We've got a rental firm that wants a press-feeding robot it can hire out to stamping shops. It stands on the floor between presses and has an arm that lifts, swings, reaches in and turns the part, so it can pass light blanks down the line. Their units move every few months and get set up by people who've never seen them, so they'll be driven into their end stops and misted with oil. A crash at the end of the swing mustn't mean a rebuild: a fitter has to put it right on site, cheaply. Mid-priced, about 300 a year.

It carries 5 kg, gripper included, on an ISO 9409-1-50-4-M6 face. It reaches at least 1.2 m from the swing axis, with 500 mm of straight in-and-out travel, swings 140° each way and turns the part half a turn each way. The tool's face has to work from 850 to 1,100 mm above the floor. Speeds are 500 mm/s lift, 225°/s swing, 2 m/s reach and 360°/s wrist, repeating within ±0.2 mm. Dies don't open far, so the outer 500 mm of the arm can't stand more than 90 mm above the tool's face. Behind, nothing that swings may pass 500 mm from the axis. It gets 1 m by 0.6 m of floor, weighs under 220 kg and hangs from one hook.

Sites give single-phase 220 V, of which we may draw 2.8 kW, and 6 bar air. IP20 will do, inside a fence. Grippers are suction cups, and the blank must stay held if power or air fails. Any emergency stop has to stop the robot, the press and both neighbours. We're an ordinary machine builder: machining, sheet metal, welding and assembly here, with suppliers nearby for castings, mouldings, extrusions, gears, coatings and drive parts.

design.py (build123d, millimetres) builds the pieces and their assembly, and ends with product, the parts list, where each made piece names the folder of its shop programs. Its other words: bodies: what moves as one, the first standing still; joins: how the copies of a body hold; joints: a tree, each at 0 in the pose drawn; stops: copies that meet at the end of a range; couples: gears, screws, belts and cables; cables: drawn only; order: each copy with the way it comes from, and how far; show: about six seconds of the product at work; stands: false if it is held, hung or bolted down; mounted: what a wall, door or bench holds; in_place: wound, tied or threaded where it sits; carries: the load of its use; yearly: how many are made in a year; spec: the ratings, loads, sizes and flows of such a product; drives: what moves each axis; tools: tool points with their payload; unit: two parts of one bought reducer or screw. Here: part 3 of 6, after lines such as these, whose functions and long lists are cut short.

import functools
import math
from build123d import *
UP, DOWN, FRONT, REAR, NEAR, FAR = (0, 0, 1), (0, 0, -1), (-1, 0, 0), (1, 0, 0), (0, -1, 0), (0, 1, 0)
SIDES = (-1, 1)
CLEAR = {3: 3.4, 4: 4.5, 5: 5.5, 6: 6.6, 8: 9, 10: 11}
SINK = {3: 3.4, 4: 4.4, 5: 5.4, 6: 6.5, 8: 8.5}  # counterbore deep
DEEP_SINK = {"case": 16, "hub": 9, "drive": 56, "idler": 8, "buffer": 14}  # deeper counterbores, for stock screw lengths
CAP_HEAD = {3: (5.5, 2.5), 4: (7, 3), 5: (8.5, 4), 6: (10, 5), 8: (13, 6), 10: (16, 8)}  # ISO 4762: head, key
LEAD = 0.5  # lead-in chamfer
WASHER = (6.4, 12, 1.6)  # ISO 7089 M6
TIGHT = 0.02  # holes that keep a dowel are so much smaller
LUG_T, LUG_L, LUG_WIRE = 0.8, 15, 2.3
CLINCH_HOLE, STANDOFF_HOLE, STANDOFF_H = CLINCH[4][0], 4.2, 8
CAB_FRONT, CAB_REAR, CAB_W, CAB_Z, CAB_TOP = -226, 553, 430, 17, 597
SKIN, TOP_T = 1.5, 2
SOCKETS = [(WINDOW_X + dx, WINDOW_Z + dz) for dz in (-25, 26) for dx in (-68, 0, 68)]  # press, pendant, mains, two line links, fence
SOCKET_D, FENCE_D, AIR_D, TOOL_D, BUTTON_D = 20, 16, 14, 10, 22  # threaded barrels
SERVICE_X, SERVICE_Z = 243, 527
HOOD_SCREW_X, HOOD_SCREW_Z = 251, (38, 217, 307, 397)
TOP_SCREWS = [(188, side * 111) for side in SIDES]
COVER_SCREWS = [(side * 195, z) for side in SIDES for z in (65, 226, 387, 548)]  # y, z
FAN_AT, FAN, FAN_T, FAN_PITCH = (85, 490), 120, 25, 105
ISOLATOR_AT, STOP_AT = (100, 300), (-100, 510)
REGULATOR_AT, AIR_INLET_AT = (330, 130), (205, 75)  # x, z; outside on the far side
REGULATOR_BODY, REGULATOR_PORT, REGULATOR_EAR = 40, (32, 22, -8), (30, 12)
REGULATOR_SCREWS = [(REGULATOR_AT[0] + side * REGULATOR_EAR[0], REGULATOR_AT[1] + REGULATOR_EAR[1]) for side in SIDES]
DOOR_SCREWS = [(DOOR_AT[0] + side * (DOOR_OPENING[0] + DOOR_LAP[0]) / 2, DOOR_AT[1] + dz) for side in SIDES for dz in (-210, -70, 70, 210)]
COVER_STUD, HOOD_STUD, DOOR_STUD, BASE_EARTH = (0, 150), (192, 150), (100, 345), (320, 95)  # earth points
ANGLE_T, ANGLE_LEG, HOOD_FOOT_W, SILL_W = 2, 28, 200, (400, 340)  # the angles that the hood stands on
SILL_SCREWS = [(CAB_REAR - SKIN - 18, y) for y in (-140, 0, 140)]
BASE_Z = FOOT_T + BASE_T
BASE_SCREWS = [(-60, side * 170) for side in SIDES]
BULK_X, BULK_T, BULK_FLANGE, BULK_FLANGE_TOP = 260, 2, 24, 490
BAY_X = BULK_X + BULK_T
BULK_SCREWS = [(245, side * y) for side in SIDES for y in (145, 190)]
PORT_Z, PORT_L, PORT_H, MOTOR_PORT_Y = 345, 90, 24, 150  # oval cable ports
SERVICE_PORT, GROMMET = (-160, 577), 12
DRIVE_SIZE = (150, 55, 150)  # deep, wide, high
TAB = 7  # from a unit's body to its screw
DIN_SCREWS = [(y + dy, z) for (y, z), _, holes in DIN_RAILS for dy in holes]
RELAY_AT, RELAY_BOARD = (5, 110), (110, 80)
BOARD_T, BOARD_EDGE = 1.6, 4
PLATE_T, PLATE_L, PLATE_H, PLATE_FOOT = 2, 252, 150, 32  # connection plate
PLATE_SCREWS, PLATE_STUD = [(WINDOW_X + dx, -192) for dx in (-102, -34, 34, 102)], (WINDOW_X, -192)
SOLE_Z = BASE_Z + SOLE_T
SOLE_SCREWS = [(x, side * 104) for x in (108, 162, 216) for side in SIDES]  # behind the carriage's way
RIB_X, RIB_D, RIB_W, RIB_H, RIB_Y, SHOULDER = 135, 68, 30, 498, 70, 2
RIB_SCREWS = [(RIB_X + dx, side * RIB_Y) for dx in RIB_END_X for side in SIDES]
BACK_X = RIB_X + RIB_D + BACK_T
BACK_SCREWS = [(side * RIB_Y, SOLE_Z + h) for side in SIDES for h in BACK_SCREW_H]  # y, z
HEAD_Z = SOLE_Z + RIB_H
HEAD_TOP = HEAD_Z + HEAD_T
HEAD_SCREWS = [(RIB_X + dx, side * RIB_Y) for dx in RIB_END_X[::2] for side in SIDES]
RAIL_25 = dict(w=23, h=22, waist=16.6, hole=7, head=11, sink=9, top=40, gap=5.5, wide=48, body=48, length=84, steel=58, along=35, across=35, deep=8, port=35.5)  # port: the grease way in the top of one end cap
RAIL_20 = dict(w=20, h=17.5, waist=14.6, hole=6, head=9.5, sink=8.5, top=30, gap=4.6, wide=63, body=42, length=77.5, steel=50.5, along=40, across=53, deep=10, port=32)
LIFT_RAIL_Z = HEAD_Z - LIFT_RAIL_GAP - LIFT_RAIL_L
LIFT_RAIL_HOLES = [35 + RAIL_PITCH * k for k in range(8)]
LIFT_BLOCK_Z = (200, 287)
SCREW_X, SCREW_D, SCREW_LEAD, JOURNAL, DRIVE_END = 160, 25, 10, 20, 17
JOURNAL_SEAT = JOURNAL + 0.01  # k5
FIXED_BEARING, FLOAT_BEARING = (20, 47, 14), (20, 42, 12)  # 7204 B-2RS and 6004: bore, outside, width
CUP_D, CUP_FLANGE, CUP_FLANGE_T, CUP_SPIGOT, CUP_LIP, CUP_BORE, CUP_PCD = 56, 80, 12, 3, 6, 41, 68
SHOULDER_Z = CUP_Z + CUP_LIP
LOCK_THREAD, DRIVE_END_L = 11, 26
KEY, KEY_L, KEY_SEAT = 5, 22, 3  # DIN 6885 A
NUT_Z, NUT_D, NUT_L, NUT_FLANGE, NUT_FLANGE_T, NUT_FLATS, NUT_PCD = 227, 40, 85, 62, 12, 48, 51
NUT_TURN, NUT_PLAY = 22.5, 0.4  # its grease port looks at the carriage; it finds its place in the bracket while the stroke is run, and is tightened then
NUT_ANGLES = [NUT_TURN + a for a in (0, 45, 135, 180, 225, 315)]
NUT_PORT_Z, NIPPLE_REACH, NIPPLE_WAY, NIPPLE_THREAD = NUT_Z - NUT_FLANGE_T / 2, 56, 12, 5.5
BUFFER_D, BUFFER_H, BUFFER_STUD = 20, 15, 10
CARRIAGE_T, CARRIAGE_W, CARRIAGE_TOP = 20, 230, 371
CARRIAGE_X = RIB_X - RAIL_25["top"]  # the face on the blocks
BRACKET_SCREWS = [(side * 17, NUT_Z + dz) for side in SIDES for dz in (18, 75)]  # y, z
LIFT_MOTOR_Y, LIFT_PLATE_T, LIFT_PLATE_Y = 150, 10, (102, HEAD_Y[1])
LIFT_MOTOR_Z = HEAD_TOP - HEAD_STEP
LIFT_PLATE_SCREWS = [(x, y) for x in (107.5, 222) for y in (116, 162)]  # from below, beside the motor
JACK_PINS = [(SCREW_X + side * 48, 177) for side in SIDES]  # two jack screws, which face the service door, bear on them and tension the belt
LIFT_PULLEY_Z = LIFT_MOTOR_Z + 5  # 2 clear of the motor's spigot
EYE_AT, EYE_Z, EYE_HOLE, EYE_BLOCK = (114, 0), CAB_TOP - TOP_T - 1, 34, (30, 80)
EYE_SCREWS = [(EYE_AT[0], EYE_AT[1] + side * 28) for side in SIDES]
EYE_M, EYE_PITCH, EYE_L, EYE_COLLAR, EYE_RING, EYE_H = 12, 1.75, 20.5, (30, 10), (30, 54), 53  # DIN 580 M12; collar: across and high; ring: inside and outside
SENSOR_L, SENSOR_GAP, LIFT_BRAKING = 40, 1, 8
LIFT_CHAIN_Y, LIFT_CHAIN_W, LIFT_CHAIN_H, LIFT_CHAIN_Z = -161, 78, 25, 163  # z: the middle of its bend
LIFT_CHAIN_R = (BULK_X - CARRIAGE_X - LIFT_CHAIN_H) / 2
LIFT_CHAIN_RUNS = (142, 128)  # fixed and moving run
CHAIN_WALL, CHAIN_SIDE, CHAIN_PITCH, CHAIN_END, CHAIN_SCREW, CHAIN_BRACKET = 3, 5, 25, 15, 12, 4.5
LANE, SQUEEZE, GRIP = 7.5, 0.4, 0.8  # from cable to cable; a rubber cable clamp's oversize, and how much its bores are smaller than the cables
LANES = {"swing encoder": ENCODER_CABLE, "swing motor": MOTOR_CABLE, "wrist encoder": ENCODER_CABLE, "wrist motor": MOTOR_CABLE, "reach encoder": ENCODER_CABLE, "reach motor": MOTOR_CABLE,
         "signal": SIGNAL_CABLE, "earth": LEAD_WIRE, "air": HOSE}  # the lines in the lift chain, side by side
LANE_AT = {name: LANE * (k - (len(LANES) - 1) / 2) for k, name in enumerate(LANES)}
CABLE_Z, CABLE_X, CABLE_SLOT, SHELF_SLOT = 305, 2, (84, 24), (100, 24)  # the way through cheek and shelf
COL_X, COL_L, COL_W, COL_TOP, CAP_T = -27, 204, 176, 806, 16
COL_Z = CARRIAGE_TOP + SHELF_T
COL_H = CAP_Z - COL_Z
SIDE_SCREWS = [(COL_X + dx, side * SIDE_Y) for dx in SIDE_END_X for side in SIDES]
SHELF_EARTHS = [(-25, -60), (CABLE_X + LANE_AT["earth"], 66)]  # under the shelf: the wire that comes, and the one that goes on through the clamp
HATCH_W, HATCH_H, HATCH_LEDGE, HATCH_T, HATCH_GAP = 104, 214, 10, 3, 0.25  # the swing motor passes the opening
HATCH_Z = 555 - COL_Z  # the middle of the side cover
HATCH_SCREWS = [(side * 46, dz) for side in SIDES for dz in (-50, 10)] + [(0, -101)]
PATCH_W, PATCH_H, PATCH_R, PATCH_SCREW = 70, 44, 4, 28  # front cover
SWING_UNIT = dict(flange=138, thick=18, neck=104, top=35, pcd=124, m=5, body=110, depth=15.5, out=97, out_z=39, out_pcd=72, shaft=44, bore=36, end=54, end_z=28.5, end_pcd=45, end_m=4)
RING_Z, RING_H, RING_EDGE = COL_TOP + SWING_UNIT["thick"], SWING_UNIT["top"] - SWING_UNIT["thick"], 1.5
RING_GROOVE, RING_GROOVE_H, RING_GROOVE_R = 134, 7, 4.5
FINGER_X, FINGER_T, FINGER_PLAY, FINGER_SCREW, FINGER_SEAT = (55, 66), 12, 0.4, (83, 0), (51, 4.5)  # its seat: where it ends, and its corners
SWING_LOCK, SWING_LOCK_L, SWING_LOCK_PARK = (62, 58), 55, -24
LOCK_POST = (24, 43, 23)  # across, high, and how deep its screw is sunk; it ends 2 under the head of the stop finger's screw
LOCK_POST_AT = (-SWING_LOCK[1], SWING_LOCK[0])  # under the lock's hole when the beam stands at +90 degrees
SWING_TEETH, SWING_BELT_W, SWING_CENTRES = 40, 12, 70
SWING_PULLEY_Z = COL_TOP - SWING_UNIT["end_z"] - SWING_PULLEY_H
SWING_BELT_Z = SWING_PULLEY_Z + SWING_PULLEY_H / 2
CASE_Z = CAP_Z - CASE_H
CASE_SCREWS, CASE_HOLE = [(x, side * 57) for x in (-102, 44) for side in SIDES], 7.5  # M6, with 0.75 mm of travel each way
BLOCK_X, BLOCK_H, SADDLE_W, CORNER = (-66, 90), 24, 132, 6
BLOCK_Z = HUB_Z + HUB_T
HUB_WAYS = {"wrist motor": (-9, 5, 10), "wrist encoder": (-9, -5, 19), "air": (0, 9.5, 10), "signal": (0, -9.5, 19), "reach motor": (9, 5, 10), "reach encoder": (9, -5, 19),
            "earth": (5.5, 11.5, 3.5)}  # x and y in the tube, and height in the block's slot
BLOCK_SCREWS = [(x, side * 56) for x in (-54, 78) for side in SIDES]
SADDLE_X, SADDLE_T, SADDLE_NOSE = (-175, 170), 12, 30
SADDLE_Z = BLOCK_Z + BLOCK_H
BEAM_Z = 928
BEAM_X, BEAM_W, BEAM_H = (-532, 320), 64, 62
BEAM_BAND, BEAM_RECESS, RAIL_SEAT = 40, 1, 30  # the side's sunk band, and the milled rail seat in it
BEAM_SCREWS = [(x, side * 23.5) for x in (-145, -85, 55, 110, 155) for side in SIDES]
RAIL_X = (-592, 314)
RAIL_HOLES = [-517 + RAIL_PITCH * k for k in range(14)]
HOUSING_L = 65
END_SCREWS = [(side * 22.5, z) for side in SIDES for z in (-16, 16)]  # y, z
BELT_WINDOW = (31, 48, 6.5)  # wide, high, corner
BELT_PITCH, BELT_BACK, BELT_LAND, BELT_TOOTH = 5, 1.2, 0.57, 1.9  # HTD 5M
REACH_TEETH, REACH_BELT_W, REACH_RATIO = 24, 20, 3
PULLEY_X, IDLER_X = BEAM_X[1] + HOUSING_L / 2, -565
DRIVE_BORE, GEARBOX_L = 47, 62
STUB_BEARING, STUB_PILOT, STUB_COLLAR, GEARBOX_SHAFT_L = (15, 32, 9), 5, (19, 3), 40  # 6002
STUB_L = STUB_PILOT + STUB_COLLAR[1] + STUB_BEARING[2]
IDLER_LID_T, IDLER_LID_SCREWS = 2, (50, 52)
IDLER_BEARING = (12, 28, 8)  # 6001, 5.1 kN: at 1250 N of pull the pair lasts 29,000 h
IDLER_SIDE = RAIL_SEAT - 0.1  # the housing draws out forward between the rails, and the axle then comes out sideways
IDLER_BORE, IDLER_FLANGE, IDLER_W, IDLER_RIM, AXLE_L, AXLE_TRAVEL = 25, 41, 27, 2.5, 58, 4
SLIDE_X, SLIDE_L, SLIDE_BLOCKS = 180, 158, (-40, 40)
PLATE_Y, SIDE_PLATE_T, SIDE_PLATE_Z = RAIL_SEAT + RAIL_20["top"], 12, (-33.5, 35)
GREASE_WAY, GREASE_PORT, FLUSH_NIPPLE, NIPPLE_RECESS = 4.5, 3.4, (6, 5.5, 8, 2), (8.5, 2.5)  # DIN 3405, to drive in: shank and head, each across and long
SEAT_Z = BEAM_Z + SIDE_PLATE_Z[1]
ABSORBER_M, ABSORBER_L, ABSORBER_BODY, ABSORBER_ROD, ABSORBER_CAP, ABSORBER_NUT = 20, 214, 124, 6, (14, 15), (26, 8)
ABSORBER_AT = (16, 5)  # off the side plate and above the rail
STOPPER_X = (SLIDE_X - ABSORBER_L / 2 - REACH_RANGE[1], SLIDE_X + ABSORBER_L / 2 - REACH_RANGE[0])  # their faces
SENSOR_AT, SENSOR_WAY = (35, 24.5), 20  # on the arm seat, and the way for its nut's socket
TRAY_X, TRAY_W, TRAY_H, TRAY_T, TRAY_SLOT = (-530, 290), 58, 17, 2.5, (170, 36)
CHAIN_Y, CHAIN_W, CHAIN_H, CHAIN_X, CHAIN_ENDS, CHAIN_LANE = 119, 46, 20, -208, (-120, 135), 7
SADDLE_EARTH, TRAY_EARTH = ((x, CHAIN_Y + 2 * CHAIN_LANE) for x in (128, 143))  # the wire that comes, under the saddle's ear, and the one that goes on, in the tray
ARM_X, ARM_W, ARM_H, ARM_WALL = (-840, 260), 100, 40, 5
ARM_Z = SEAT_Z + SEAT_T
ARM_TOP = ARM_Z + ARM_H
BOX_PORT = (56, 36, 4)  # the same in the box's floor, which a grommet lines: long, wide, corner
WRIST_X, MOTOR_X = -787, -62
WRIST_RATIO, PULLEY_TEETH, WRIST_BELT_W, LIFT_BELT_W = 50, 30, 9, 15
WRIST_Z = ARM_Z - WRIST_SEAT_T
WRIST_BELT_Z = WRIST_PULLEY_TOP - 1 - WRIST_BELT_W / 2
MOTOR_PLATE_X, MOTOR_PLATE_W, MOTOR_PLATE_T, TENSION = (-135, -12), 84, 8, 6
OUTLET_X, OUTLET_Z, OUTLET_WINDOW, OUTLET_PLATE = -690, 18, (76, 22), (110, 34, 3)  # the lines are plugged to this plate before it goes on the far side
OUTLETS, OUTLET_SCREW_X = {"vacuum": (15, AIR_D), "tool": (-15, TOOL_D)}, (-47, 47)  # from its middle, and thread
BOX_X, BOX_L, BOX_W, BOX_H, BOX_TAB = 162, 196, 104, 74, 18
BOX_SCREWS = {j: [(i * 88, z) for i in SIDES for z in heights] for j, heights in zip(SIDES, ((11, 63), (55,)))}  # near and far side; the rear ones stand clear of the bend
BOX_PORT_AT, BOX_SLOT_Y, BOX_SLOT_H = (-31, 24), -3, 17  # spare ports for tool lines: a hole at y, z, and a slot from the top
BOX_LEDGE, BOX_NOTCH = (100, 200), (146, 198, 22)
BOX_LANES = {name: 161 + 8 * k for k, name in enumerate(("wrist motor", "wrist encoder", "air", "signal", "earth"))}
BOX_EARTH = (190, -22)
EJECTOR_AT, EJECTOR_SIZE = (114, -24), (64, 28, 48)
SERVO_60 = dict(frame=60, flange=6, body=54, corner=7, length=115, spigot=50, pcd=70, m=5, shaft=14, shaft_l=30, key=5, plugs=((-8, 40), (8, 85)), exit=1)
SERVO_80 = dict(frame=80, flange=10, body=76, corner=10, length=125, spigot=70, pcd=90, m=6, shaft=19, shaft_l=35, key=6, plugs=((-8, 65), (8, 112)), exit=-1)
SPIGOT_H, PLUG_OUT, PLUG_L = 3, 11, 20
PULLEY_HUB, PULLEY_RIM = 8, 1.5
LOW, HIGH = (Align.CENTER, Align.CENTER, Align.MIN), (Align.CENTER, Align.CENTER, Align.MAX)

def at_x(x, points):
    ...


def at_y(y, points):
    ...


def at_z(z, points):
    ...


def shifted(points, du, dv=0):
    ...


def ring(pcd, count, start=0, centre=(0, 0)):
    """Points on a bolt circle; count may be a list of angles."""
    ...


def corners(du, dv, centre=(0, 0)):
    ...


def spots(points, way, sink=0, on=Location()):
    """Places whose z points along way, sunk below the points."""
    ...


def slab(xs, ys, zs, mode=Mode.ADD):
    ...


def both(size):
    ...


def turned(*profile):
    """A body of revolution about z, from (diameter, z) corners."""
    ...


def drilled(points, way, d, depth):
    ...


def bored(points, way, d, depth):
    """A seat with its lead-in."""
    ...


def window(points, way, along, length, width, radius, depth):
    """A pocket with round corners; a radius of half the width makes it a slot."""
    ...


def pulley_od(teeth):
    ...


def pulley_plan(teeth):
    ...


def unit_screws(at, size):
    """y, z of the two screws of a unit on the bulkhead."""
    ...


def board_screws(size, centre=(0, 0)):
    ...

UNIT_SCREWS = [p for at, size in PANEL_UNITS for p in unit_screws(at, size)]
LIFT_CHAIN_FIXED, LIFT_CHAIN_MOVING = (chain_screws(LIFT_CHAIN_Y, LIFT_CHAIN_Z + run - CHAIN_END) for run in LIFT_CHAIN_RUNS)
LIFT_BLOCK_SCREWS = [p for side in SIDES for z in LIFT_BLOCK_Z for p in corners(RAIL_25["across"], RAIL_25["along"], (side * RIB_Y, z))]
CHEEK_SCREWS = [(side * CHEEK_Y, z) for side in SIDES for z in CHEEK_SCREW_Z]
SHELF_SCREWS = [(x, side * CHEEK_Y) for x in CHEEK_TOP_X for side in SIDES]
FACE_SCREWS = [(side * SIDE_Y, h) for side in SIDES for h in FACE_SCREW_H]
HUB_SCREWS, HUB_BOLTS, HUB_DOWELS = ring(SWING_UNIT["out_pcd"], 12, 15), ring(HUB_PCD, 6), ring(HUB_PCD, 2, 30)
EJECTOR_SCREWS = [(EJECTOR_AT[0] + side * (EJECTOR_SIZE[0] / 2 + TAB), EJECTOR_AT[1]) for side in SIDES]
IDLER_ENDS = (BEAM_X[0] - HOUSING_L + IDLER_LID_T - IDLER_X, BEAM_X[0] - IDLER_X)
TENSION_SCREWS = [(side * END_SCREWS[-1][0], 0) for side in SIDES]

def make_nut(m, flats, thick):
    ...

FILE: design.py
def make_lug():
    """A ring terminal; the wire leaves along +x."""
    with BuildPart() as lug:
        with BuildSketch():
            Circle(4)
            with Locations((5, 0)):
                Rectangle(10, 4)
            Circle(2.15, mode=Mode.SUBTRACT)
        extrude(amount=LUG_T)
        with BuildSketch(Plane.YZ.offset(LUG_L)):
            with Locations((0, LUG_WIRE)):
                Circle(2.2)
                Circle(1.3, mode=Mode.SUBTRACT)
        extrude(amount=-7)
    return lug.part


def make_eye_bolt():
    (collar, high), (inside, outside) = EYE_COLLAR, EYE_RING
    with BuildPart() as eye:
        turned((0, 0), (collar, 0), (collar, high / 2), (EYE_M / 2, high), (0, high))
        with Locations(Location((0, 0, EYE_H - outside / 2), (0, 90, 0))):
            Torus((outside + inside) / 4, (outside - inside) / 4)
        Box(outside, outside, EYE_L, align=HIGH, mode=Mode.SUBTRACT)
        turned((0, -EYE_L), (EYE_M - 2, -EYE_L), (EYE_M, 1 - EYE_L), (EYE_M, 0), (0, 0))
    return eye.part


def make_buffer():
    with BuildPart() as buffer:
        turned((0, -BUFFER_STUD), (5, -BUFFER_STUD), (6, 0.5 - BUFFER_STUD), (6, 0), (BUFFER_D, 0), (BUFFER_D, BUFFER_H - 2), (BUFFER_D - 3, BUFFER_H), (0, BUFFER_H))
    return buffer.part


def make_absorber():
    """Double-ended; its middle is z = 0, and both rods stand out."""
    body, end, (cap, cap_l) = ABSORBER_BODY / 2, ABSORBER_L / 2, ABSORBER_CAP
    half = [(ABSORBER_M, body - 1), (ABSORBER_M - 2, body), (ABSORBER_ROD, body), (ABSORBER_ROD, end - cap_l), (cap, end - cap_l), (cap, end - 1), (cap - 2, end), (0, end)]
    with BuildPart() as absorber:
        turned(*[(d, -z) for d, z in half[::-1]], *half)
    return absorber.part


def make_nipple(reach=0):
    """DIN 71412 A, M6, with a stem of this length."""
    head = [(6, 3), (4.9, 4.4), (4.9, 5.8), (6.5, 6.8), (6.5, 7.9), (3.2, 10.5), (0, 10.5)]
    with BuildPart() as nipple:
        turned((0, -NIPPLE_THREAD), (4.8, -NIPPLE_THREAD), (6, 0.6 - NIPPLE_THREAD), *[(d, reach + z) for d, z in head])
        if reach:
            Cylinder(4, reach, align=LOW)
        with BuildSketch(Plane.XY.offset(reach)):
            RegularPolygon(3.5, 6, major_radius=False)
        extrude(amount=3)
    return nipple.part


def make_flush_nipple():
    shank, long, head, high = FLUSH_NIPPLE
    with BuildPart() as nipple:
        turned((0, -long), (shank - 2 * LEAD, -long), (shank, LEAD - long), (shank, 0), (head, 0), (head, high), (head - 2, high), (2, high / 4), (0, high / 4))
    return nipple.part


def make_grommet(t, blind, hole=GROMMET):
    with BuildPart() as grommet:
        bore = [(0, 2), (0, 1.2), (8, 1.2)] if blind else [(8, 2)]
        turned(*bore, (8, -t - 2), (hole - 1, -t - 2), (hole + 2, -t), (hole, -t), (hole, 0), (hole + 3, 0), (hole + 2, 2))
    return grommet.part


def make_slot_grommet():
    """Blind; it slides into its slot along -x, and its top is x = 0."""
    with BuildPart() as grommet:
        for z, grow in ((0, 2), (-SKIN, 0), (-2 * SKIN, 2)):
            with BuildSketch(Plane.XY.offset(z)):
                SlotOverall(2 * BOX_SLOT_H + grow, GROMMET + grow)
                split(bisect_by=Plane.YZ, keep=Keep.BOTTOM)
            extrude(amount=SKIN)
    return grommet.part

def make_oval_grommet():
    with BuildPart() as grommet:
        for z, grow, thick in ((0, 5, 2), (-BULK_T, 0, BULK_T), (-BULK_T - 2, 5, 2)):
            with BuildSketch(Plane.XY.offset(z)):
                SlotOverall(PORT_L + grow, PORT_H + grow)
                SlotOverall(PORT_L - 4, PORT_H - 4, mode=Mode.SUBTRACT)
            extrude(amount=thick)
    return grommet.part


def make_edge_grommet():
    long, wide, corner = BOX_PORT
    with BuildPart() as grommet:
        for z, grow in ((0, 3), (-SKIN, 0), (-2 * SKIN, 3)):
            with BuildSketch(Plane.XY.offset(z)):
                RectangleRounded(long + grow, wide + grow, corner + grow / 2)
                RectangleRounded(long - 3, wide - 3, corner - 1.5, mode=Mode.SUBTRACT)
            extrude(amount=SKIN)
    return grommet.part


def make_cable_clamp(wide, high, ways):
    """A split rubber block that stands on y = 0, and grips the cables along z."""
    with BuildPart() as clamp:
        slab(both(wide + SQUEEZE), (0, high), (0, 10))
        for x, y, d in ways:
            drilled([(x, y, 10)], UP, d - GRIP, 10)
    return clamp.part


# ================================================================ Bought: bearings, guides and drives
@functools.cache
def make_inner_ring(bore, outside, width):
    race = bore + 0.32 * (outside - bore)
    with BuildPart() as inner:
        turned((bore + 0.6, 0), (race, 0), (race, width), (bore + 0.6, width), (bore, width - 0.3), (bore, 0.3))
    return inner.part


@functools.cache
def make_outer_ring(bore, outside, width):
    race, shield = bore + 0.32 * (outside - bore) + 0.6, outside - 0.28 * (outside - bore)
    half = [(race, 0.3), (shield, 0.3), (shield, 0), (outside - 0.6, 0), (outside, 0.3)]
    with BuildPart() as outer:
        turned(*half, *[(d, width - z) for d, z in half[::-1]])
    return outer.part


def rail_bar(size, start, end, play=0, mode=Mode.ADD):
    w, n, h = size["w"] / 2 + play, size["waist"] / 2 + play, size["h"]
    half = [(w, -play), (w, 0.45 * h), (n, 0.58 * h), (n, 0.68 * h), (w, 0.8 * h), (w, 0.9 * h + play), (w - 0.1 * h, h + play)]
    with BuildSketch(Plane.YZ.offset(start)) as section:
        Polygon(*half, *[(-y, z) for y, z in half[::-1]], align=None)
    extrude(section.sketch, amount=end - start, mode=mode)


def make_rail(size, ends, holes):
    with BuildPart() as rail:
        rail_bar(size, *ends)
        with Locations(*[(x, 0, size["h"]) for x in holes]):
            CounterBoreHole(size["hole"] / 2, size["head"] / 2, size["sink"])
    return rail.part


def make_rail_block(size):
    top, gap = size["top"], size["gap"]
    with BuildPart() as block:
        slab(both(size["steel"]), both(size["body"]), (gap, top))
        slab(both(size["steel"]), both(size["wide"]), (top - 10, top))
        slab(both(size["length"]), both(size["body"] - 1.5), (gap, top - 1.5))  # end caps with their wipers
        rail_bar(size, *both(size["length"]), 0.15, Mode.SUBTRACT)
        drilled(at_z(top, corners(size["along"], size["across"])), UP, 6, size["deep"])
        with Locations((size["port"], 0, top)):
            Cylinder(5, 1.5, align=HIGH)  # the adapter with its O-ring, which the plate presses on
        drilled([(size["port"], 0, top)], UP, 3, 6)
    return block.part


def shaft_key(shaft, key, start, end):
    """The DIN 6885 key that a shaft comes with, toward +x."""
    with BuildSketch(Plane(origin=(0, 0, (start + end) / 2), x_dir=UP, z_dir=REAR)) as shape:
        SlotOverall(end - start, key - 0.02)
    extrude(shape.sketch, amount=key_top(shaft, key))


def keyway_top(shaft, key):
    """DIN 6885: from the axis to the keyway's floor in the hub."""
    return shaft / 2 + key / 2 - 0.2


def key_top(shaft, key):
    return keyway_top(shaft, key) - 0.3


BALL_THREAD = SHOULDER_Z - SOLE_Z
LOCK_Z = BALL_THREAD + 2 * FIXED_BEARING[2]
KEY_Z = LOCK_Z + LOCK_THREAD + DRIVE_END_L / 2


def make_ball_screw():
    """Ends machined to drawing; z = 0 is the shoulder of the floating bearing."""
    groove, end = -FLOAT_BEARING[2], LOCK_Z + LOCK_THREAD
    with BuildPart() as screw:
        turned((0, groove - 4), (JOURNAL - 1, groove - 4), (JOURNAL, groove - 3.5), (JOURNAL, groove - 1.3), (19, groove - 1.3), (19, groove), (JOURNAL_SEAT, groove), (JOURNAL_SEAT, 0),
               (SCREW_D, 0), (SCREW_D, BALL_THREAD), (JOURNAL_SEAT, BALL_THREAD), (JOURNAL_SEAT, LOCK_Z - 1), (JOURNAL, LOCK_Z - 1), (JOURNAL, end),
               (DRIVE_END, end), (DRIVE_END, end + DRIVE_END_L - LEAD), (DRIVE_END - 2 * LEAD, end + DRIVE_END_L), (0, end + DRIVE_END_L))
        window([(DRIVE_END / 2, 0, KEY_Z)], REAR, UP, KEY_L, KEY, KEY, KEY_SEAT)
    return screw.part


def make_key():
    with BuildPart() as key:
        with BuildSketch():
            SlotOverall(KEY_L, KEY)
        extrude(amount=KEY)
        chamfer(key.edges().filter_by(Axis.Z, reverse=True), 0.3)
    return key.part


def make_ball_nut():
    with BuildPart() as nut:
        turned((SCREW_D + 0.4, -NUT_FLANGE_T), (NUT_FLANGE, -NUT_FLANGE_T), (NUT_FLANGE, 0), (NUT_D, 0), (NUT_D, NUT_L - NUT_FLANGE_T - 1), (NUT_D - 2, NUT_L - NUT_FLANGE_T), (SCREW_D + 0.4, NUT_L - NUT_FLANGE_T))
        Box(2 * NUT_FLANGE, NUT_FLATS, 2 * NUT_L, rotation=(0, 0, NUT_TURN), mode=Mode.INTERSECT)
        drilled(at_z(0, ring(NUT_PCD, NUT_ANGLES)), UP, CLEAR[6], NUT_FLANGE_T)
        drilled([(-NUT_FLANGE / 2, 0, -NUT_FLANGE_T / 2)], FRONT, 6, 8)  # M6, grease port
    return nut.part


def make_lock_nut():
    with BuildPart() as nut:
        turned((JOURNAL, 0), (26, 0), (32, 1.5), (32, 6), (JOURNAL, 6))
        with PolarLocations(16, 4):
            Box(4, 4, 12, mode=Mode.SUBTRACT)
    return nut.part


def make_circlip():
    with BuildPart() as clip:
        with BuildSketch():
            with Locations((-0.6, 0)):
                Circle(11.6)
            with Locations((11.4, -3.2), (11.4, 3.2)):
                Circle(2.2)
                Circle(0.9, mode=Mode.SUBTRACT)
            Circle(9.5, mode=Mode.SUBTRACT)
            with Locations((11, 0)):
                Rectangle(8, 2, mode=Mode.SUBTRACT)
        extrude(amount=1.2)
    return clip.part


def stator_room(size):
    """Across, from and to, of the room that the rotor turns in."""
    return 0.55 * size["frame"], -14, 42 - size["length"]


def make_servo(size):
    """The flange's face is z = 0, the shaft points along +z, and the plugs stand on +x."""
    frame, body, length = size["frame"], size["body"], size["length"]
    room, front, back = stator_room(size)
    screws = ring(size["pcd"], 4, 45)
    with BuildPart() as case:
        with BuildSketch():
            Rectangle(body, body)
            chamfer(vertices(), size["corner"])
            with Locations(*screws):
                Circle(CAP_HEAD[size["m"]][0] / 2 + 0.5, mode=Mode.SUBTRACT)
        extrude(amount=-length)
        with BuildSketch():
            RectangleRounded(frame, frame, 4)
            with Locations(*screws):
                Circle(CLEAR[size["m"]] / 2, mode=Mode.SUBTRACT)
        extrude(amount=-size["flange"])
        turned((0, 0), (size["spigot"], 0), (size["spigot"], SPIGOT_H - LEAD), (size["spigot"] - 2 * LEAD, SPIGOT_H), (0, SPIGOT_H))
        for y, below in size["plugs"]:
            slab((body / 2, body / 2 + PLUG_OUT + 5), (y - 6.5, y + 6.5), (-below - PLUG_L / 2, -below + PLUG_L / 2))
        drilled([(0, 0, front)], UP, room, front - back)
        drilled([(0, 0, SPIGOT_H)], UP, size["shaft"] + 0.2, SPIGOT_H - back + 14)
    return case.part


def make_servo_rotor(size):
    shaft, end = size["shaft"], size["shaft_l"]
    room, front, back = stator_room(size)
    with BuildPart() as rotor:
        turned((0, back - 13), (shaft, back - 13), (shaft, back + 0.2), (room - 1, back + 0.2), (room - 1, front - 0.2), (shaft, front - 0.2), (shaft, end - LEAD), (shaft - 2 * LEAD, end), (0, end))
        shaft_key(shaft, size["key"], SPIGOT_H + 1.5, end - 2)
    return rotor.part


def make_gearbox():
    """Planetary, 60 square; the output's face is z = 0."""
    with BuildPart() as case:
        with BuildSketch():
            RectangleRounded(SERVO_60["frame"], SERVO_60["frame"], 4)
        extrude(amount=-GEARBOX_L)
        Cylinder(SERVO_60["spigot"] / 2, SPIGOT_H, align=LOW)
        drilled(at_z(0, ring(SERVO_60["pcd"], 4, 45)), UP, CLEAR[5], GEARBOX_L)
        bored([(0, 0, -GEARBOX_L)], DOWN, SERVO_60["spigot"], SPIGOT_H + 0.5)
        drilled([(0, 0, -GEARBOX_L)], DOWN, 26.2, GEARBOX_L - 20)
        drilled([(0, 0, -14)], UP, 46, 16)
        drilled([(0, 0, SPIGOT_H)], UP, SERVO_60["shaft"] + 0.2, 20)
    return case.part


def make_gearbox_output():
    shaft, end = SERVO_60["shaft"], GEARBOX_SHAFT_L
    with BuildPart() as carrier:
        turned((0, -26), (45, -26), (45, -14.2), (shaft, -14.2), (shaft, end - LEAD), (shaft - 2 * LEAD, end), (0, end))
        shaft_key(shaft, SERVO_60["key"], 8, end - 2)
        drilled([(0, 0, end)], UP, 5, 12)  # M5, DIN 332 D
    return carrier.part


def make_gearbox_input():
    shaft, key = SERVO_60["shaft"], SERVO_60["key"]
    with BuildPart() as sun:
        turned((shaft, -57), (26, -57), (26, -29.8), (30, -29.8), (30, -26.2), (0, -26.2), (0, -31), (shaft, -31))
        slab((0, keyway_top(shaft, key)), both(key), (-57, -31), Mode.SUBTRACT)
    return sun.part


def make_reducer_housing(size, start):
    """A hollow strain wave unit; its flange seats on z = 0, and its output looks up."""
    body, neck, thick, top, low = size["body"], size["neck"], size["thick"], size["top"], -size["depth"]
    with BuildPart() as case:
        turned((size["shaft"] + 0.6, low), (body - 2 * LEAD, low), (body, low + LEAD), (body, 0), (size["flange"], 0), (size["flange"], thick - 0.2), (size["flange"] - 0.4, thick), (neck, thick),
               (neck, top), (size["out"] + 0.6, top), (size["out"] + 0.6, 2), (size["shaft"] + 0.6, 2))
        drilled(at_z(thick, ring(size["pcd"], 12, start)), UP, CLEAR[size["m"]], thick)
    return case.part


def make_reducer_output(size, start):
    top, bore = size["out_z"], size["shaft"] + 0.6
    with BuildPart() as output:
        turned((bore, 2.3), (size["out"], 2.3), (size["out"], top - LEAD), (size["out"] - 2 * LEAD, top), (bore, top))
        drilled(at_z(top, ring(size["out_pcd"], 12, start)), UP, size["m"], 2 * size["m"])
    return output.part


def make_reducer_input(size):
    low, collar, top = -size["end_z"], -size["depth"] - 0.4, size["out_z"] - 2
    with BuildPart() as shaft:
        turned((size["bore"], low), (size["end"] - 2 * LEAD, low), (size["end"], low + LEAD), (size["end"], collar), (size["shaft"], collar), (size["shaft"], top), (size["bore"], top))
        drilled(at_z(low, ring(size["end_pcd"], 6)), DOWN, size["end_m"], 2 * size["end_m"])
    return shaft.part


def pulley_middle(belt):
    """From a stock pulley's hub end to the middle of its teeth."""
    return PULLEY_HUB + PULLEY_RIM + belt / 2 + 1


def make_pulley(teeth, belt, bore, key, flanges=2):
    """HTD 5M; the hub's end is z = 0, and keyway and set screw lie toward +x. A single flange lies at the hub."""
    od, length = pulley_od(teeth), PULLEY_HUB + belt + 2 + flanges * PULLEY_RIM
    with BuildPart() as pulley:
        extrude(Plane.XY.offset(PULLEY_HUB) * pulley_plan(teeth), amount=length - PULLEY_HUB)
        with Locations(*[(0, 0, PULLEY_HUB), (0, 0, length - PULLEY_RIM)][:flanges]):
            Cylinder(od / 2 + 1.5, PULLEY_RIM, align=LOW)
        Cylinder(bore / 2 + 9, PULLEY_HUB, align=LOW)
        bored([(0, 0, 0)], DOWN, bore, length)
        slab((0, keyway_top(bore, key)), both(key), (0, length), Mode.SUBTRACT)
        drilled([(bore / 2 + 9, 0, PULLEY_HUB / 2)], REAR, 5, bore / 2 + 9)
    return pulley.part


def make_idler():
    """HTD 5M, flanged, bored for two bearings."""
    end = IDLER_W / 2
    with BuildPart() as idler:
        extrude(pulley_plan(REACH_TEETH), amount=end, both=True)
        for side in SIDES:
            with Locations((0, 0, side * (end - IDLER_RIM / 2))):
                Cylinder(IDLER_FLANGE / 2, IDLER_RIM)
            bored([(0, 0, side * end)], (0, 0, side), IDLER_BEARING[1] - TIGHT / 2, IDLER_BEARING[2])  # a light press fit
        drilled([(0, 0, end)], UP, IDLER_BORE, IDLER_W)
    return idler.part


def make_belt(teeth, centres, width, phase=0.5):
    """HTD 5M round two equal pulleys, the first at the origin and the second along +x. phase: where its first tooth lies, in pitches."""
    r = teeth * BELT_PITCH / (2 * math.pi)

    def point(s, out):
        for turn, x in ((1, 0), (-1, centres)):
            if s < centres:
                return x + turn * s, turn * (r + out)
            s -= centres
            if s < math.pi * r:
                return centres - x + turn * (r + out) * math.sin(s / r), turn * (r + out) * math.cos(s / r)
            s -= math.pi * r

    tooth = [(-1.45, -BELT_LAND), (-0.7, -BELT_LAND - BELT_TOOTH), (0.7, -BELT_LAND - BELT_TOOTH), (1.45, -BELT_LAND)]
    inside = [point((k + phase) * BELT_PITCH + u, out) for k in range(round(2 * centres / BELT_PITCH) + teeth) for u, out in tooth]
    with BuildSketch() as back:
        with Locations((centres / 2, 0)):
            SlotCenterToCenter(centres, 2 * (r + BELT_BACK))
    with BuildPart() as belt:
        extrude(Face(back.wire(), [Wire.make_polygon(inside)]).moved(Pos(0, 0, -width / 2)), amount=width, dir=UP)
    return belt.part


def chain_threads(size, moving):
    """Where the screws enter a drag chain's end bracket, and the way that they come from."""
    way = size["wall"] if moving else -1
    y = (size["radius"] if moving else -size["radius"]) + way * size["high"] / 2
    return [((size["runs"][moving] - CHAIN_END, y, side * CHAIN_SCREW), (0, way, 0)) for side in SIDES]


def make_chain(size, moving):
    """The fixed or the moving part of a closed drag chain: its bend lies round the origin toward -x, and its fixed run at -y."""
    wide, high, run = size["wide"], size["high"], size["runs"][moving]
    y = size["radius"] if moving else -size["radius"]
    with BuildLine() as path:
        Line((run, y), (0, y))
        if size["bend"] == moving:
            ThreePointArc((0, y), (-size["radius"], 0), (0, -y))
    way = path.wire()
    links = round(way.length / CHAIN_PITCH)
    with BuildPart() as chain:
        with BuildSketch(Plane(origin=(run, y, 0), x_dir=FAR, z_dir=REAR)):
            Rectangle(high, wide)
            Rectangle(high - 2 * CHAIN_WALL, wide - 2 * CHAIN_SIDE, mode=Mode.SUBTRACT)
        sweep(path=way)
        with Locations(*[Plane(origin=way @ (k / links) + (0, 0, side * wide / 2), x_dir=way % (k / links), z_dir=UP) for k in range(1, links) for side in SIDES]):
            Box(0.8, high + 2, 1.6, mode=Mode.SUBTRACT)  # seams between the links
        (_, seat, _), out = chain_threads(size, moving)[0]
        slab((run - CHAIN_END - 6, run), (seat, seat - out[1] * CHAIN_BRACKET), both(wide - 2 * CHAIN_SIDE))  # the steel end bracket
        drilled([point for point, _ in chain_threads(size, moving)], out, 4, CHAIN_BRACKET)
    return chain.part


# ================================================================ Bought: electrics and air; units on the bulkhead stand out along +x
def panel_case(size):
    deep, wide, high = size
    slab((0, deep), both(wide), both(high))
    slab((0, 2), both(min(wide, 30)), both(high + 4 * TAB))
    drilled(at_x(2, unit_screws((0, 0), size)), REAR, CLEAR[4], 2)


def make_servo_drive():
    deep, wide, high = DRIVE_SIZE
    with BuildPart() as drive:
        panel_case(DRIVE_SIZE)
        with Locations(*[(x, wide / 2, 0) for x in range(10, 75, 8)]):
            Box(5, 30, high, mode=Mode.SUBTRACT)  # heat sink
        window([(deep, 0, 62)], REAR, FAR, 36, 12, 0, 1)  # display
        for y, z, tall in ((-14, -30, 60), (12, 30, 30), (12, -25, 40)):  # mains terminals, bus and safe torque off
            slab((deep, deep + 6), (y - 7, y + 7), (z - tall / 2, z + tall / 2))
    return drive.part


def make_panel_unit(size):
    with BuildPart() as unit:
        panel_case(size)
        chamfer(unit.edges().filter_by(Axis.Z).group_by(Axis.X)[-1], min(size[1] / 8, 4))
    return unit.part


def make_din_rail(length, holes):
    half = [(0, 13.5), (6.5, 13.5), (6.5, 17.5), (7.5, 17.5), (7.5, 12.5), (1, 12.5)]
    with BuildPart() as rail:
        with BuildSketch(Plane.XZ):
            Polygon(*half, *[(x, -z) for x, z in half[::-1]], align=None)
        extrude(amount=length / 2, both=True)
        drilled([(1, y, 0) for y in holes], REAR, CLEAR[4], 1)
    return rail.part


def make_din_unit(size):
    """Its two clips hook behind the flanges of a 35 mm rail."""
    deep, wide, high = size
    with BuildPart() as unit:
        slab((7.5, deep - 12), both(wide), both(high))
        slab((7.5, deep), both(wide), both(45))
        for side in SIDES:
            slab((4.5, 7.5), both(wide), (side * 17.5, side * 21))
            slab((4.5, 6.5), both(wide), (side * 16.9, side * 21))
        with Locations(*[(deep - 12, (k + 0.5) * 9 - int(wide // 9) * 4.5, side * (high / 2 - 5)) for k in range(int(wide // 9)) for side in SIDES]):
            Box(6, 5, 5, mode=Mode.SUBTRACT)  # terminal screws
    return unit.part


def make_fan():
    with BuildPart() as fan:
        with BuildSketch():
            RectangleRounded(FAN, FAN, 6)
            Circle(57, mode=Mode.SUBTRACT)
            Circle(21)
            Rectangle(116, 4)
            Rectangle(4, 116)
        extrude(amount=3)
        with BuildSketch():
            RectangleRounded(FAN, FAN, 6)
            Circle(57, mode=Mode.SUBTRACT)
            Circle(21)
        extrude(amount=FAN_T)
        with Locations(*[Rot(0, 0, 360 * k / 7) * Location((37, 0, 14), (40, 0, 0)) for k in range(7)]):
            Box(35, 24, 1.5)
        drilled(at_z(0, corners(FAN_PITCH, FAN_PITCH)), DOWN, 4, FAN_T)
    return fan.part


def barrel(d):
    turned((0, 0), (d, 0), (d, -15), (d - 1, -15), (d - 1, -17), (d, -17), (d - 2, -19), (0, -19))


def make_stop_button():
    with BuildPart() as button:
        turned((0, 0), (29.5, 0), (29.5, 11), (18, 11), (18, 20), (40, 20), (40, 39), (0, 39))
        fillet(button.edges().group_by(Axis.Z)[-1], 9)
        barrel(BUTTON_D)
    return button.part


def make_isolator_handle():
    with BuildPart() as handle:
        with BuildSketch():
            RectangleRounded(48, 48, 4)
        extrude(amount=8)
        Cylinder(18, 14, align=LOW)
        with BuildSketch():
            SlotOverall(38, 10)
        extrude(amount=28)
        barrel(BUTTON_D)
    return handle.part


def make_contact_block():
    """It clips over the end of a 22 mm barrel."""
    with BuildPart() as contacts:
        slab(both(44), both(44), (-48, -9))
        drilled([(0, 0, -9)], UP, BUTTON_D, 6)
        drilled([(0, 0, -15)], UP, BUTTON_D - 1, 2)
        drilled([(0, 0, -17)], UP, BUTTON_D, 2)
    return contacts.part


SOCKET_BACK = 30
MAINS_PIN = (3, 5)  # across and long


def make_socket(d, poles, pins=False):
    """The mains inlet has pins, sunk in its recess, so that the live cord ends in covered contacts."""
    outer = min(poles, round(0.6 * d))
    contacts = at_z(-6, ring(0.5 * d, outer) + ring(0.25 * d, poles - outer))
    with BuildPart() as socket:
        turned((0, -SOCKET_BACK), (d - 3, -SOCKET_BACK), (d - 3, -14), (d, -14), (d, 0), (d + 2.5, 0), (d + 2, 1.2), (d - 5, 1.2), (d - 5, -6), (0, -6))
        if pins:
            with Locations(*contacts):
                Cylinder(MAINS_PIN[0] / 2, MAINS_PIN[1], align=LOW)
        else:
            drilled(contacts, UP, 1.2, 6)
    return socket.part


def make_service_socket():
    """D-size flange with a dust flap."""
    with BuildPart() as socket:
        with BuildSketch():
            RectangleRounded(27, 33, 2)
        extrude(amount=2)
        slab(both(20), (-14, 11), (2, 7))
        slab(both(23), (11, 15), (2, 8))  # the flap's hinge
        turned((0, -SOCKET_BACK), (17, -SOCKET_BACK), (17, -14), (SOCKET_D, -14), (SOCKET_D, 0), (0, 0))
    return socket.part


OUTLET_BACK, OUTLET_OUT = 18, 12


def make_outlet(m):
    with BuildPart() as outlet:
        turned((0, -OUTLET_BACK), (m - 1, -OUTLET_BACK), (m, 1 - OUTLET_BACK), (m, OUTLET_OUT), (6, OUTLET_OUT), (6, 2), (0, 2))
        add(make_nut(m, m + 3, 4))
    return outlet.part


def make_regulator():
    """Knob above, bowl and drain below, gauge in front; its bracket lies on y = 0."""
    body, (port_x, middle, port_z), (ear_x, ear_z) = REGULATOR_BODY, REGULATOR_PORT, REGULATOR_EAR
    with BuildPart() as unit:
        slab(both(2 * ear_x + 16), (0, 2), both(body))
        slab(both(body), (0, middle + body / 2), both(body))
        with Locations((0, middle, 0)):
            Cylinder(14, 60, align=LOW)
            Cylinder(17, 78, align=HIGH)
            Cylinder(4, 90, align=HIGH)
        with Locations((0, middle, port_z)):
            Cylinder(6, 2 * port_x, rotation=(0, 90, 0))
        with Locations(*spots([(0, middle + body / 2, 0)], FAR)):
            Cylinder(18, 14, align=LOW)
        drilled([(side * ear_x, 2, ear_z) for side in SIDES], FAR, CLEAR[4], 2)
    return unit.part


def make_sensor():
    with BuildPart() as sensor:
        turned((0, 0), (7, 0), (8, 0.5), (8, SENSOR_L - 5), (6.5, SENSOR_L - 5), (6.5, SENSOR_L), (0, SENSOR_L))
    return sensor.part


def make_ejector():
    long, wide, high = EJECTOR_SIZE
    with BuildPart() as unit:
        slab(both(long), both(wide), (0, high - 16))
        slab((-long / 2, 0), both(wide - 6), (0, high))  # valve and vacuum switch
        slab(both(long + 4 * TAB - 4), both(10), (0, 3))
        drilled(at_z(3, shifted(EJECTOR_SCREWS, -EJECTOR_AT[0], -EJECTOR_AT[1])), UP, CLEAR[3], 3)
    return unit.part


# ================================================================ Places
def frame(origin, x_dir, z_dir):
    return Plane(origin=origin, x_dir=x_dir, z_dir=z_dir).location


INNER_Y = CAB_W / 2 - SKIN
LIFT_RAILS = [frame((RIB_X, side * RIB_Y, LIFT_RAIL_Z), UP, FRONT) for side in SIDES]
LIFT_BLOCKS = [rail * Pos(z - LIFT_RAIL_Z, 0, 0) * Rot(0, 0, turn) for z, turn in zip(LIFT_BLOCK_Z, (0, 180)) for rail in LIFT_RAILS]
LIFT_MOTOR = Pos(SCREW_X, LIFT_MOTOR_Y, LIFT_MOTOR_Z)
LIFT_PULLEYS = [frame((SCREW_X, y, LIFT_PULLEY_Z), FAR, UP) for y in (0, LIFT_MOTOR_Y)]
LIFT_CHAIN = frame(((BULK_X + CARRIAGE_X) / 2, LIFT_CHAIN_Y, LIFT_CHAIN_Z), UP, NEAR)
COL_SIDES = [frame((COL_X, side * COL_W / 2, COL_Z), (-side, 0, 0), (0, side, 0)) for side in SIDES]
COL_FRONT, COL_BACK = (frame((COL_X + end * COL_L / 2, 0, COL_Z), (0, end, 0), (end, 0, 0)) for end in SIDES)
SIDE_COVERS = [place * Pos(0, HATCH_Z, -HATCH_T) for place in COL_SIDES]
FRONT_COVER = COL_FRONT * Pos(0, COL_H - PATCH_H / 2, -HATCH_T)
SHELF_CLAMP = frame((CABLE_X - LIFT_CHAIN_W / 2, 0, COL_Z - 12), NEAR, UP)
SWING_MOTOR = frame((-SWING_CENTRES, 0, CASE_Z), NEAR, UP)
SWING_MOTOR_PULLEY = Pos(-SWING_CENTRES, 0, SWING_BELT_Z - pulley_middle(SWING_BELT_W))
SADDLE_TOP = SADDLE_Z + SADDLE_T
REACH_RAILS = [frame((0, side * RAIL_SEAT, BEAM_Z), REAR, (0, side, 0)) for side in SIDES]
RAIL_END = Pos(RAIL_X[0], -IDLER_SIDE, BEAM_Z)
SIDE_PLATES = [frame((SLIDE_X, side * PLATE_Y, BEAM_Z), (-side, 0, 0), (0, side, 0)) for side in SIDES]
GEARBOX = frame((PULLEY_X, BEAM_W / 2, BEAM_Z), REAR, NEAR)
REACH_MOTOR = GEARBOX * Pos(0, 0, -GEARBOX_L) * Rot(0, 0, 180)
REACH_PULLEY = frame((PULLEY_X, pulley_middle(REACH_BELT_W), BEAM_Z), REAR, NEAR)
STUB = GEARBOX * Pos(0, 0, GEARBOX_SHAFT_L)
STUB_SEAT = STUB * Pos(0, 0, STUB_L - STUB_BEARING[2])
HOLDER = Pos(SLIDE_X, PLATE_Y + SIDE_PLATE_T, BEAM_Z)
ABSORBER = HOLDER * frame((0, *ABSORBER_AT), UP, REAR)
STOPPERS = [Pos(STOPPER_X[0], IDLER_SIDE, BEAM_Z) * Rot(0, 180, 0), Pos(STOPPER_X[1], BEAM_W / 2, BEAM_Z)]
IDLER = frame((IDLER_X, 0, BEAM_Z), REAR, NEAR)
IDLER_BEARINGS = [IDLER * Pos(0, 0, z) for z in (-IDLER_W / 2, IDLER_W / 2 - IDLER_BEARING[2])]
IDLER_SPACER, IDLER_SLEEVE = (BELT_WINDOW[0] - IDLER_W) / 2, IDLER_W - 2 * IDLER_BEARING[2]
IDLER_FRONT = IDLER_X + IDLER_ENDS[0]
DRIVE_COVER = frame((PULLEY_X, -BEAM_W / 2, BEAM_Z), REAR, NEAR)
IDLER_COVER = frame((IDLER_FRONT, 0, BEAM_Z), NEAR, FRONT)
CHAIN_LOW, CHAIN_HIGH = SADDLE_TOP + TRAY_T + CHAIN_H / 2, ARM_TOP + SKIN + CHAIN_H / 2
CHAIN_R, CHAIN_RUNS = (CHAIN_HIGH - CHAIN_LOW) / 2, [end - CHAIN_X for end in CHAIN_ENDS]
CHAIN = frame((CHAIN_X, CHAIN_Y, CHAIN_LOW + CHAIN_R), REAR, NEAR)
LIFT_CHAIN_SIZE = dict(wide=LIFT_CHAIN_W, high=LIFT_CHAIN_H, radius=LIFT_CHAIN_R, runs=LIFT_CHAIN_RUNS, wall=1, bend=False)  # bend: drawn with the moving part
CHAIN_SIZE = dict(wide=CHAIN_W, high=CHAIN_H, radius=CHAIN_R, runs=CHAIN_RUNS, wall=-1, bend=True)
REACH_SENSOR = Pos(SLIDE_X + SENSOR_AT[0], SENSOR_AT[1], SEAT_Z - 1)
WRIST = frame((WRIST_X, 0, WRIST_Z), REAR, DOWN)
WRIST_MOTOR = frame((MOTOR_X, 0, ARM_TOP + MOTOR_PLATE_T), FAR, DOWN)
WRIST_MOTOR_PULLEY = frame((MOTOR_X, 0, WRIST_BELT_Z + pulley_middle(WRIST_BELT_W)), REAR, DOWN)
BOX_FLOOR, BOX_FRONT = ARM_TOP + SKIN, BOX_X - BOX_L / 2
HUB_CLAMP, BOX_CLAMP = frame((0, 48, BLOCK_Z), REAR, NEAR), frame((sum(BOX_NOTCH[:2]) / 2, BOX_W / 2 + 4, BOX_FLOOR), REAR, NEAR)
SHELF_CLAMP_WAYS = [(0, LIFT_CHAIN_W / 2 + LANE_AT[name], d) for name, d in LANES.items()]
HUB_CLAMP_WAYS = [(x, z, LANES[name]) for name, (x, _, z) in HUB_WAYS.items()]
BOX_CLAMP_WAYS = [(x - BOX_CLAMP.position.X, CHAIN_H / 2, LANES[name]) for name, x in BOX_LANES.items()]
OUTLET_SEAT = Pos(OUTLET_X, ARM_W / 2, ARM_Z + OUTLET_Z)
OUTLET_PLACES = {name: OUTLET_SEAT * frame((x, OUTLET_PLATE[2], 0), REAR, FAR) for name, (x, _) in OUTLETS.items()}
AIR_INLET = frame((AIR_INLET_AT[0], CAB_W / 2, AIR_INLET_AT[1]), REAR, FAR)
REGULATOR = Pos(REGULATOR_AT[0], CAB_W / 2, REGULATOR_AT[1])
ARM_BOARD_Z, RELAY_BOARD_X = ARM_TOP + STANDOFF_H, BULK_X + STANDOFF_H
REAR_COVER = frame((CAB_REAR, 0, CAB_Z), FAR, REAR)
ISOLATOR, STOP_BUTTON = (frame((CAB_REAR + SKIN, *at), FAR, REAR) for at in (ISOLATOR_AT, STOP_AT))
SOCKET_PLACES = [frame((x, -INNER_Y, z), REAR, NEAR) for x, z in SOCKETS]
SERVICE_SOCKET = frame((SERVICE_X, -CAB_W / 2, SERVICE_Z), REAR, NEAR)
EARTH_STUDS = [frame((CAB_REAR + SKIN, *COVER_STUD), FAR, FRONT), frame((CAB_REAR, *HOOD_STUD), NEAR, FRONT), frame((*PLATE_STUD, BASE_Z), FAR, UP),
               frame((DOOR_STUD[0], CAB_W / 2 + SKIN, DOOR_STUD[1]), REAR, NEAR)]
EARTH_POINTS = [Pos(*BASE_EARTH, BASE_Z), *[frame((*at, CARRIAGE_TOP), way, DOWN) for at, way in zip(SHELF_EARTHS, (REAR, NEAR))],
                frame((*SADDLE_EARTH, SADDLE_Z), FRONT, DOWN), frame((*TRAY_EARTH, SADDLE_TOP + TRAY_T), FRONT, UP), frame((*BOX_EARTH, BOX_FLOOR), FAR, UP)]
EARTH_WASHERS = [place * Pos(0, 0, t) for place, t in zip(EARTH_STUDS, (SKIN, SKIN, PLATE_T, SKIN))] + EARTH_POINTS
EARTH_LUGS = [place * Pos(0, 0, 0.5) for place in EARTH_WASHERS]

CLINCH_NUTS = {
    "Hood nut": spots(at_x(CAB_REAR - SKIN, COVER_SCREWS), FRONT) + spots(at_y(INNER_Y, DOOR_SCREWS + REGULATOR_SCREWS), NEAR),
    "Bulkhead nut": spots(at_x(BULK_X, UNIT_SCREWS + DIN_SCREWS), FRONT) + spots(at_z(CAB_TOP - TOP_T - BULK_T, TOP_SCREWS), DOWN)
    + [p for side in SIDES for p in spots([(HOOD_SCREW_X, side * (INNER_Y - BULK_T), z) for z in HOOD_SCREW_Z], (0, -side, 0))],
    "Box nut": [p for side in SIDES for p in spots(at_y(side * (BOX_W / 2 - 2 * SKIN), shifted(BOX_SCREWS[side], BOX_X, ARM_TOP)), (0, -side, 0))],
}


def several(places, points, way, sink=0):
    return [spot for place in places for spot in spots(points, way, sink, place)]


def set_screw(place, z, shaft, key):
    return spots([(key_top(shaft, key) + 6, 0, z)], REAR, on=place)


# Each kind of screw: standard, thread, length, body, places. Set screws, tension screws and all screws on moving links but the two lock screws get medium thread lock. The swing lock screw is threaded up to its head.
CAP, BUTTON, FLUSH, GRUB = "ISO4762", "ISO7380", "ISO10642", "ISO4026"
SCREWS = {
    "Base screw": (CAP, 8, 20, "frame", spots(at_z(BASE_Z, BASE_SCREWS), UP)),
    "Sole screw": (CAP, 10, 35, "frame", spots(at_z(SOLE_Z, SOLE_SCREWS), UP)),
    "Rib screw": (CAP, 8, 35, "frame", spots(at_z(BASE_Z, RIB_SCREWS), DOWN)),
    "Back screw": (CAP, 8, 25, "frame", spots(at_x(BACK_X, BACK_SCREWS), REAR)),
    "Lift rail screw": (CAP, 6, 25, "frame", several(LIFT_RAILS, [(h, 0, RAIL_25["h"]) for h in LIFT_RAIL_HOLES], UP, RAIL_25["sink"])),
    "Head screw": (CAP, 8, 20, "frame", spots(at_z(HEAD_TOP, HEAD_SCREWS), UP, SINK[8])),
    "Cup screw": (CAP, 6, 20, "frame", spots(at_z(HEAD_TOP, ring(CUP_PCD, 4, 45, (SCREW_X, 0))), UP, SINK[6])),
    "Lifting block screw": (CAP, 8, 50, "frame", spots(at_z(EYE_Z, EYE_SCREWS), UP, SINK[8])),
    "Lift plate screw": (CAP, 6, 20, "frame", spots(at_z(HEAD_Z - WASHER[2], LIFT_PLATE_SCREWS), DOWN)),
    "Jack screw": (GRUB, 5, 20, "frame", spots([(x, LIFT_PLATE_Y[1], LIFT_MOTOR_Z + LIFT_PLATE_T / 2) for x, _ in JACK_PINS], FAR)),
    "Lift motor screw": (CAP, 6, 20, "frame", spots(at_z(-SERVO_80["flange"], ring(SERVO_80["pcd"], 4, 45)), DOWN, on=LIFT_MOTOR)),
    "Screw pulley set screw": (GRUB, 5, 6, "lift screw", set_screw(LIFT_PULLEYS[0], PULLEY_HUB / 2, DRIVE_END, KEY)),
    "Lift pulley set screw": (GRUB, 5, 6, "lift rotor", set_screw(LIFT_PULLEYS[1], PULLEY_HUB / 2, SERVO_80["shaft"], SERVO_80["key"])),
    "Bulkhead screw": (BUTTON, 5, 10, "frame", spots(at_z(BASE_Z + BULK_T, BULK_SCREWS), UP)),
    "Connection plate screw": (BUTTON, 5, 10, "frame", spots(at_z(BASE_Z + PLATE_T, PLATE_SCREWS), UP)),
    "Unit screw": (BUTTON, 4, 8, "frame", spots(at_x(BAY_X + 2, UNIT_SCREWS), REAR)),
    "DIN rail screw": (BUTTON, 4, 6, "frame", spots(at_x(BAY_X + 1, DIN_SCREWS), REAR)),
    "Relay board screw": (BUTTON, 3, 6, "frame", spots(at_x(RELAY_BOARD_X + BOARD_T, board_screws(RELAY_BOARD, RELAY_AT)), REAR)),
    "Lift chain fixed screw": (BUTTON, 4, 6, "frame", spots(at_x(BAY_X, LIFT_CHAIN_FIXED), REAR)),
    "Hood screw": (BUTTON, 4, 8, "frame", [p for side in SIDES for p in spots([(HOOD_SCREW_X, side * CAB_W / 2, z) for z in HOOD_SCREW_Z], (0, side, 0))]),
    "Hood top screw": (BUTTON, 4, 8, "frame", spots(at_z(CAB_TOP, TOP_SCREWS), UP)),
    "Hood sill screw": (BUTTON, 5, 10, "frame", spots(at_z(BASE_Z + ANGLE_T, SILL_SCREWS), UP)),
    "Service door screw": (BUTTON, 4, 8, "frame", spots(at_y(CAB_W / 2 + SKIN, DOOR_SCREWS), FAR)),
    "Regulator screw": (BUTTON, 4, 8, "frame", spots(at_y(CAB_W / 2 + 2, REGULATOR_SCREWS), FAR)),
    **{f"{name} earth screw": (BUTTON, 4, 10, body, [lug * Pos(0, 0, LUG_T) for lug in lugs])
       for name, body, lugs in (("Base", "frame", EARTH_LUGS[4:5]), ("Column", "column", EARTH_LUGS[5:7]), ("Beam", "beam", EARTH_LUGS[7:9]), ("Arm", "arm", EARTH_LUGS[9:]))},
    "Rear cover screw": (BUTTON, 4, 8, "frame", spots(at_x(CAB_REAR + SKIN, COVER_SCREWS), REAR)),
    "Fan screw": (BUTTON, 4, 12, "frame", spots(at_x(CAB_REAR + SKIN, corners(FAN_PITCH, FAN_PITCH, FAN_AT)), REAR)),
    "Ball nut screw": (CAP, 6, 25, "column", spots(at_z(NUT_Z - NUT_FLANGE_T, ring(NUT_PCD, NUT_ANGLES, 0, (SCREW_X, 0))), DOWN)),
    "Lift block screw": (CAP, 6, 20, "column", spots(at_x(CARRIAGE_X - CARRIAGE_T, LIFT_BLOCK_SCREWS), FRONT, SINK[6])),
    "Nut bracket screw": (CAP, 8, 25, "column", spots(at_x(CARRIAGE_X - CARRIAGE_T, BRACKET_SCREWS), FRONT, SINK[8])),
    "Lift chain moving screw": (CAP, 4, 20, "column", spots(at_x(CARRIAGE_X - CARRIAGE_T, LIFT_CHAIN_MOVING), FRONT, SINK[4])),
    "Cheek screw": (CAP, 8, 35, "column", spots(at_x(CARRIAGE_X, CHEEK_SCREWS), REAR)),
    "Shelf screw": (CAP, 8, 20, "column", spots(at_z(COL_Z, SHELF_SCREWS), UP, SINK[8])),
    "Column foot screw": (CAP, 6, 30, "column", spots(at_z(CARRIAGE_TOP, SIDE_SCREWS), DOWN)),
    "Column face screw": (CAP, 5, 12, "column", several((COL_FRONT, COL_BACK), at_z(0, FACE_SCREWS), UP, SINK[5])),
    "Column cap screw": (CAP, 6, 25, "column", spots(at_z(COL_TOP, SIDE_SCREWS), UP, SINK[6])),
    "Side cover screw": (FLUSH, 3, 8, "column", several(SIDE_COVERS, at_z(HATCH_T, HATCH_SCREWS), UP)),
    "Front cover screw": (FLUSH, 3, 8, "column", spots([(side * PATCH_SCREW, 0, HATCH_T) for side in SIDES], UP, on=FRONT_COVER)),
    "Swing reducer screw": (CAP, 5, 35, "column", spots(at_z(RING_Z + RING_H - RING_GROOVE_H, ring(SWING_UNIT["pcd"], 12, 15)), UP, SINK[5])),
    "Belt case screw": (CAP, 6, 40, "column", spots(at_z(CASE_Z - WASHER[2], CASE_SCREWS), DOWN, DEEP_SINK["case"])),
    "Swing motor screw": (CAP, 6, 20, "column", spots(at_z(-SERVO_80["flange"], ring(SERVO_80["pcd"], 4, 45)), DOWN, on=SWING_MOTOR)),
    "Swing pulley screw": (CAP, 4, 20, "swing input", spots(at_z(SWING_PULLEY_Z, ring(SWING_UNIT["end_pcd"], 6)), DOWN)),
    "Swing pulley set screw": (GRUB, 5, 6, "swing rotor", set_screw(SWING_MOTOR_PULLEY, PULLEY_HUB / 2, SERVO_80["shaft"], SERVO_80["key"])),
    "Lock post screw": (CAP, 6, 30, "column", spots(at_z(COL_TOP + LOCK_POST[1], [LOCK_POST_AT]), UP, LOCK_POST[2])),
    "Swing hub screw": (CAP, 5, 14, "beam", spots(at_z(BLOCK_Z, HUB_SCREWS), UP, SINK[5])),
    "Hub block screw": (CAP, 6, 25, "beam", spots(at_z(SADDLE_Z, HUB_BOLTS), UP, DEEP_SINK["hub"])),
    "Swing lock screw": (CAP, 8, SWING_LOCK_L, "beam", spots([(BLOCK_X[1], SWING_LOCK_PARK, BLOCK_Z + BLOCK_H / 2)], REAR)),
    "Saddle screw": (CAP, 6, 16, "beam", spots(at_z(SADDLE_TOP, BLOCK_SCREWS), UP, SINK[6])),
    "Stop finger screw": (CAP, 6, 35, "beam", spots(at_z(BLOCK_Z, [FINGER_SCREW]), DOWN)),
    "Beam screw": (CAP, 6, 16, "beam", spots(at_z(SADDLE_Z, BEAM_SCREWS), DOWN, SINK[6])),
    "Reach rail screw": (CAP, 5, 20, "beam", several(REACH_RAILS, [(x, 0, RAIL_20["h"]) for x in RAIL_HOLES], UP, RAIL_20["sink"])),
    "Drive housing screw": (CAP, 5, 20, "beam", spots(at_x(BEAM_X[1] + HOUSING_L, shifted(END_SCREWS, 0, BEAM_Z)), REAR, DEEP_SINK["drive"])),
    "Idler housing screw": (CAP, 5, 65, "beam", spots(at_x(IDLER_FRONT, shifted(END_SCREWS, 0, BEAM_Z)), FRONT, DEEP_SINK["idler"])),
    "Tension screw": (CAP, 4, 30, "beam", spots(at_x(IDLER_FRONT, shifted(TENSION_SCREWS, 0, BEAM_Z)), FRONT, SINK[4])),
    "Idler cover screw": (BUTTON, 3, 6, "beam", spots(at_z(IDLER_LID_T, corners(*IDLER_LID_SCREWS)), UP, on=IDLER_COVER)),
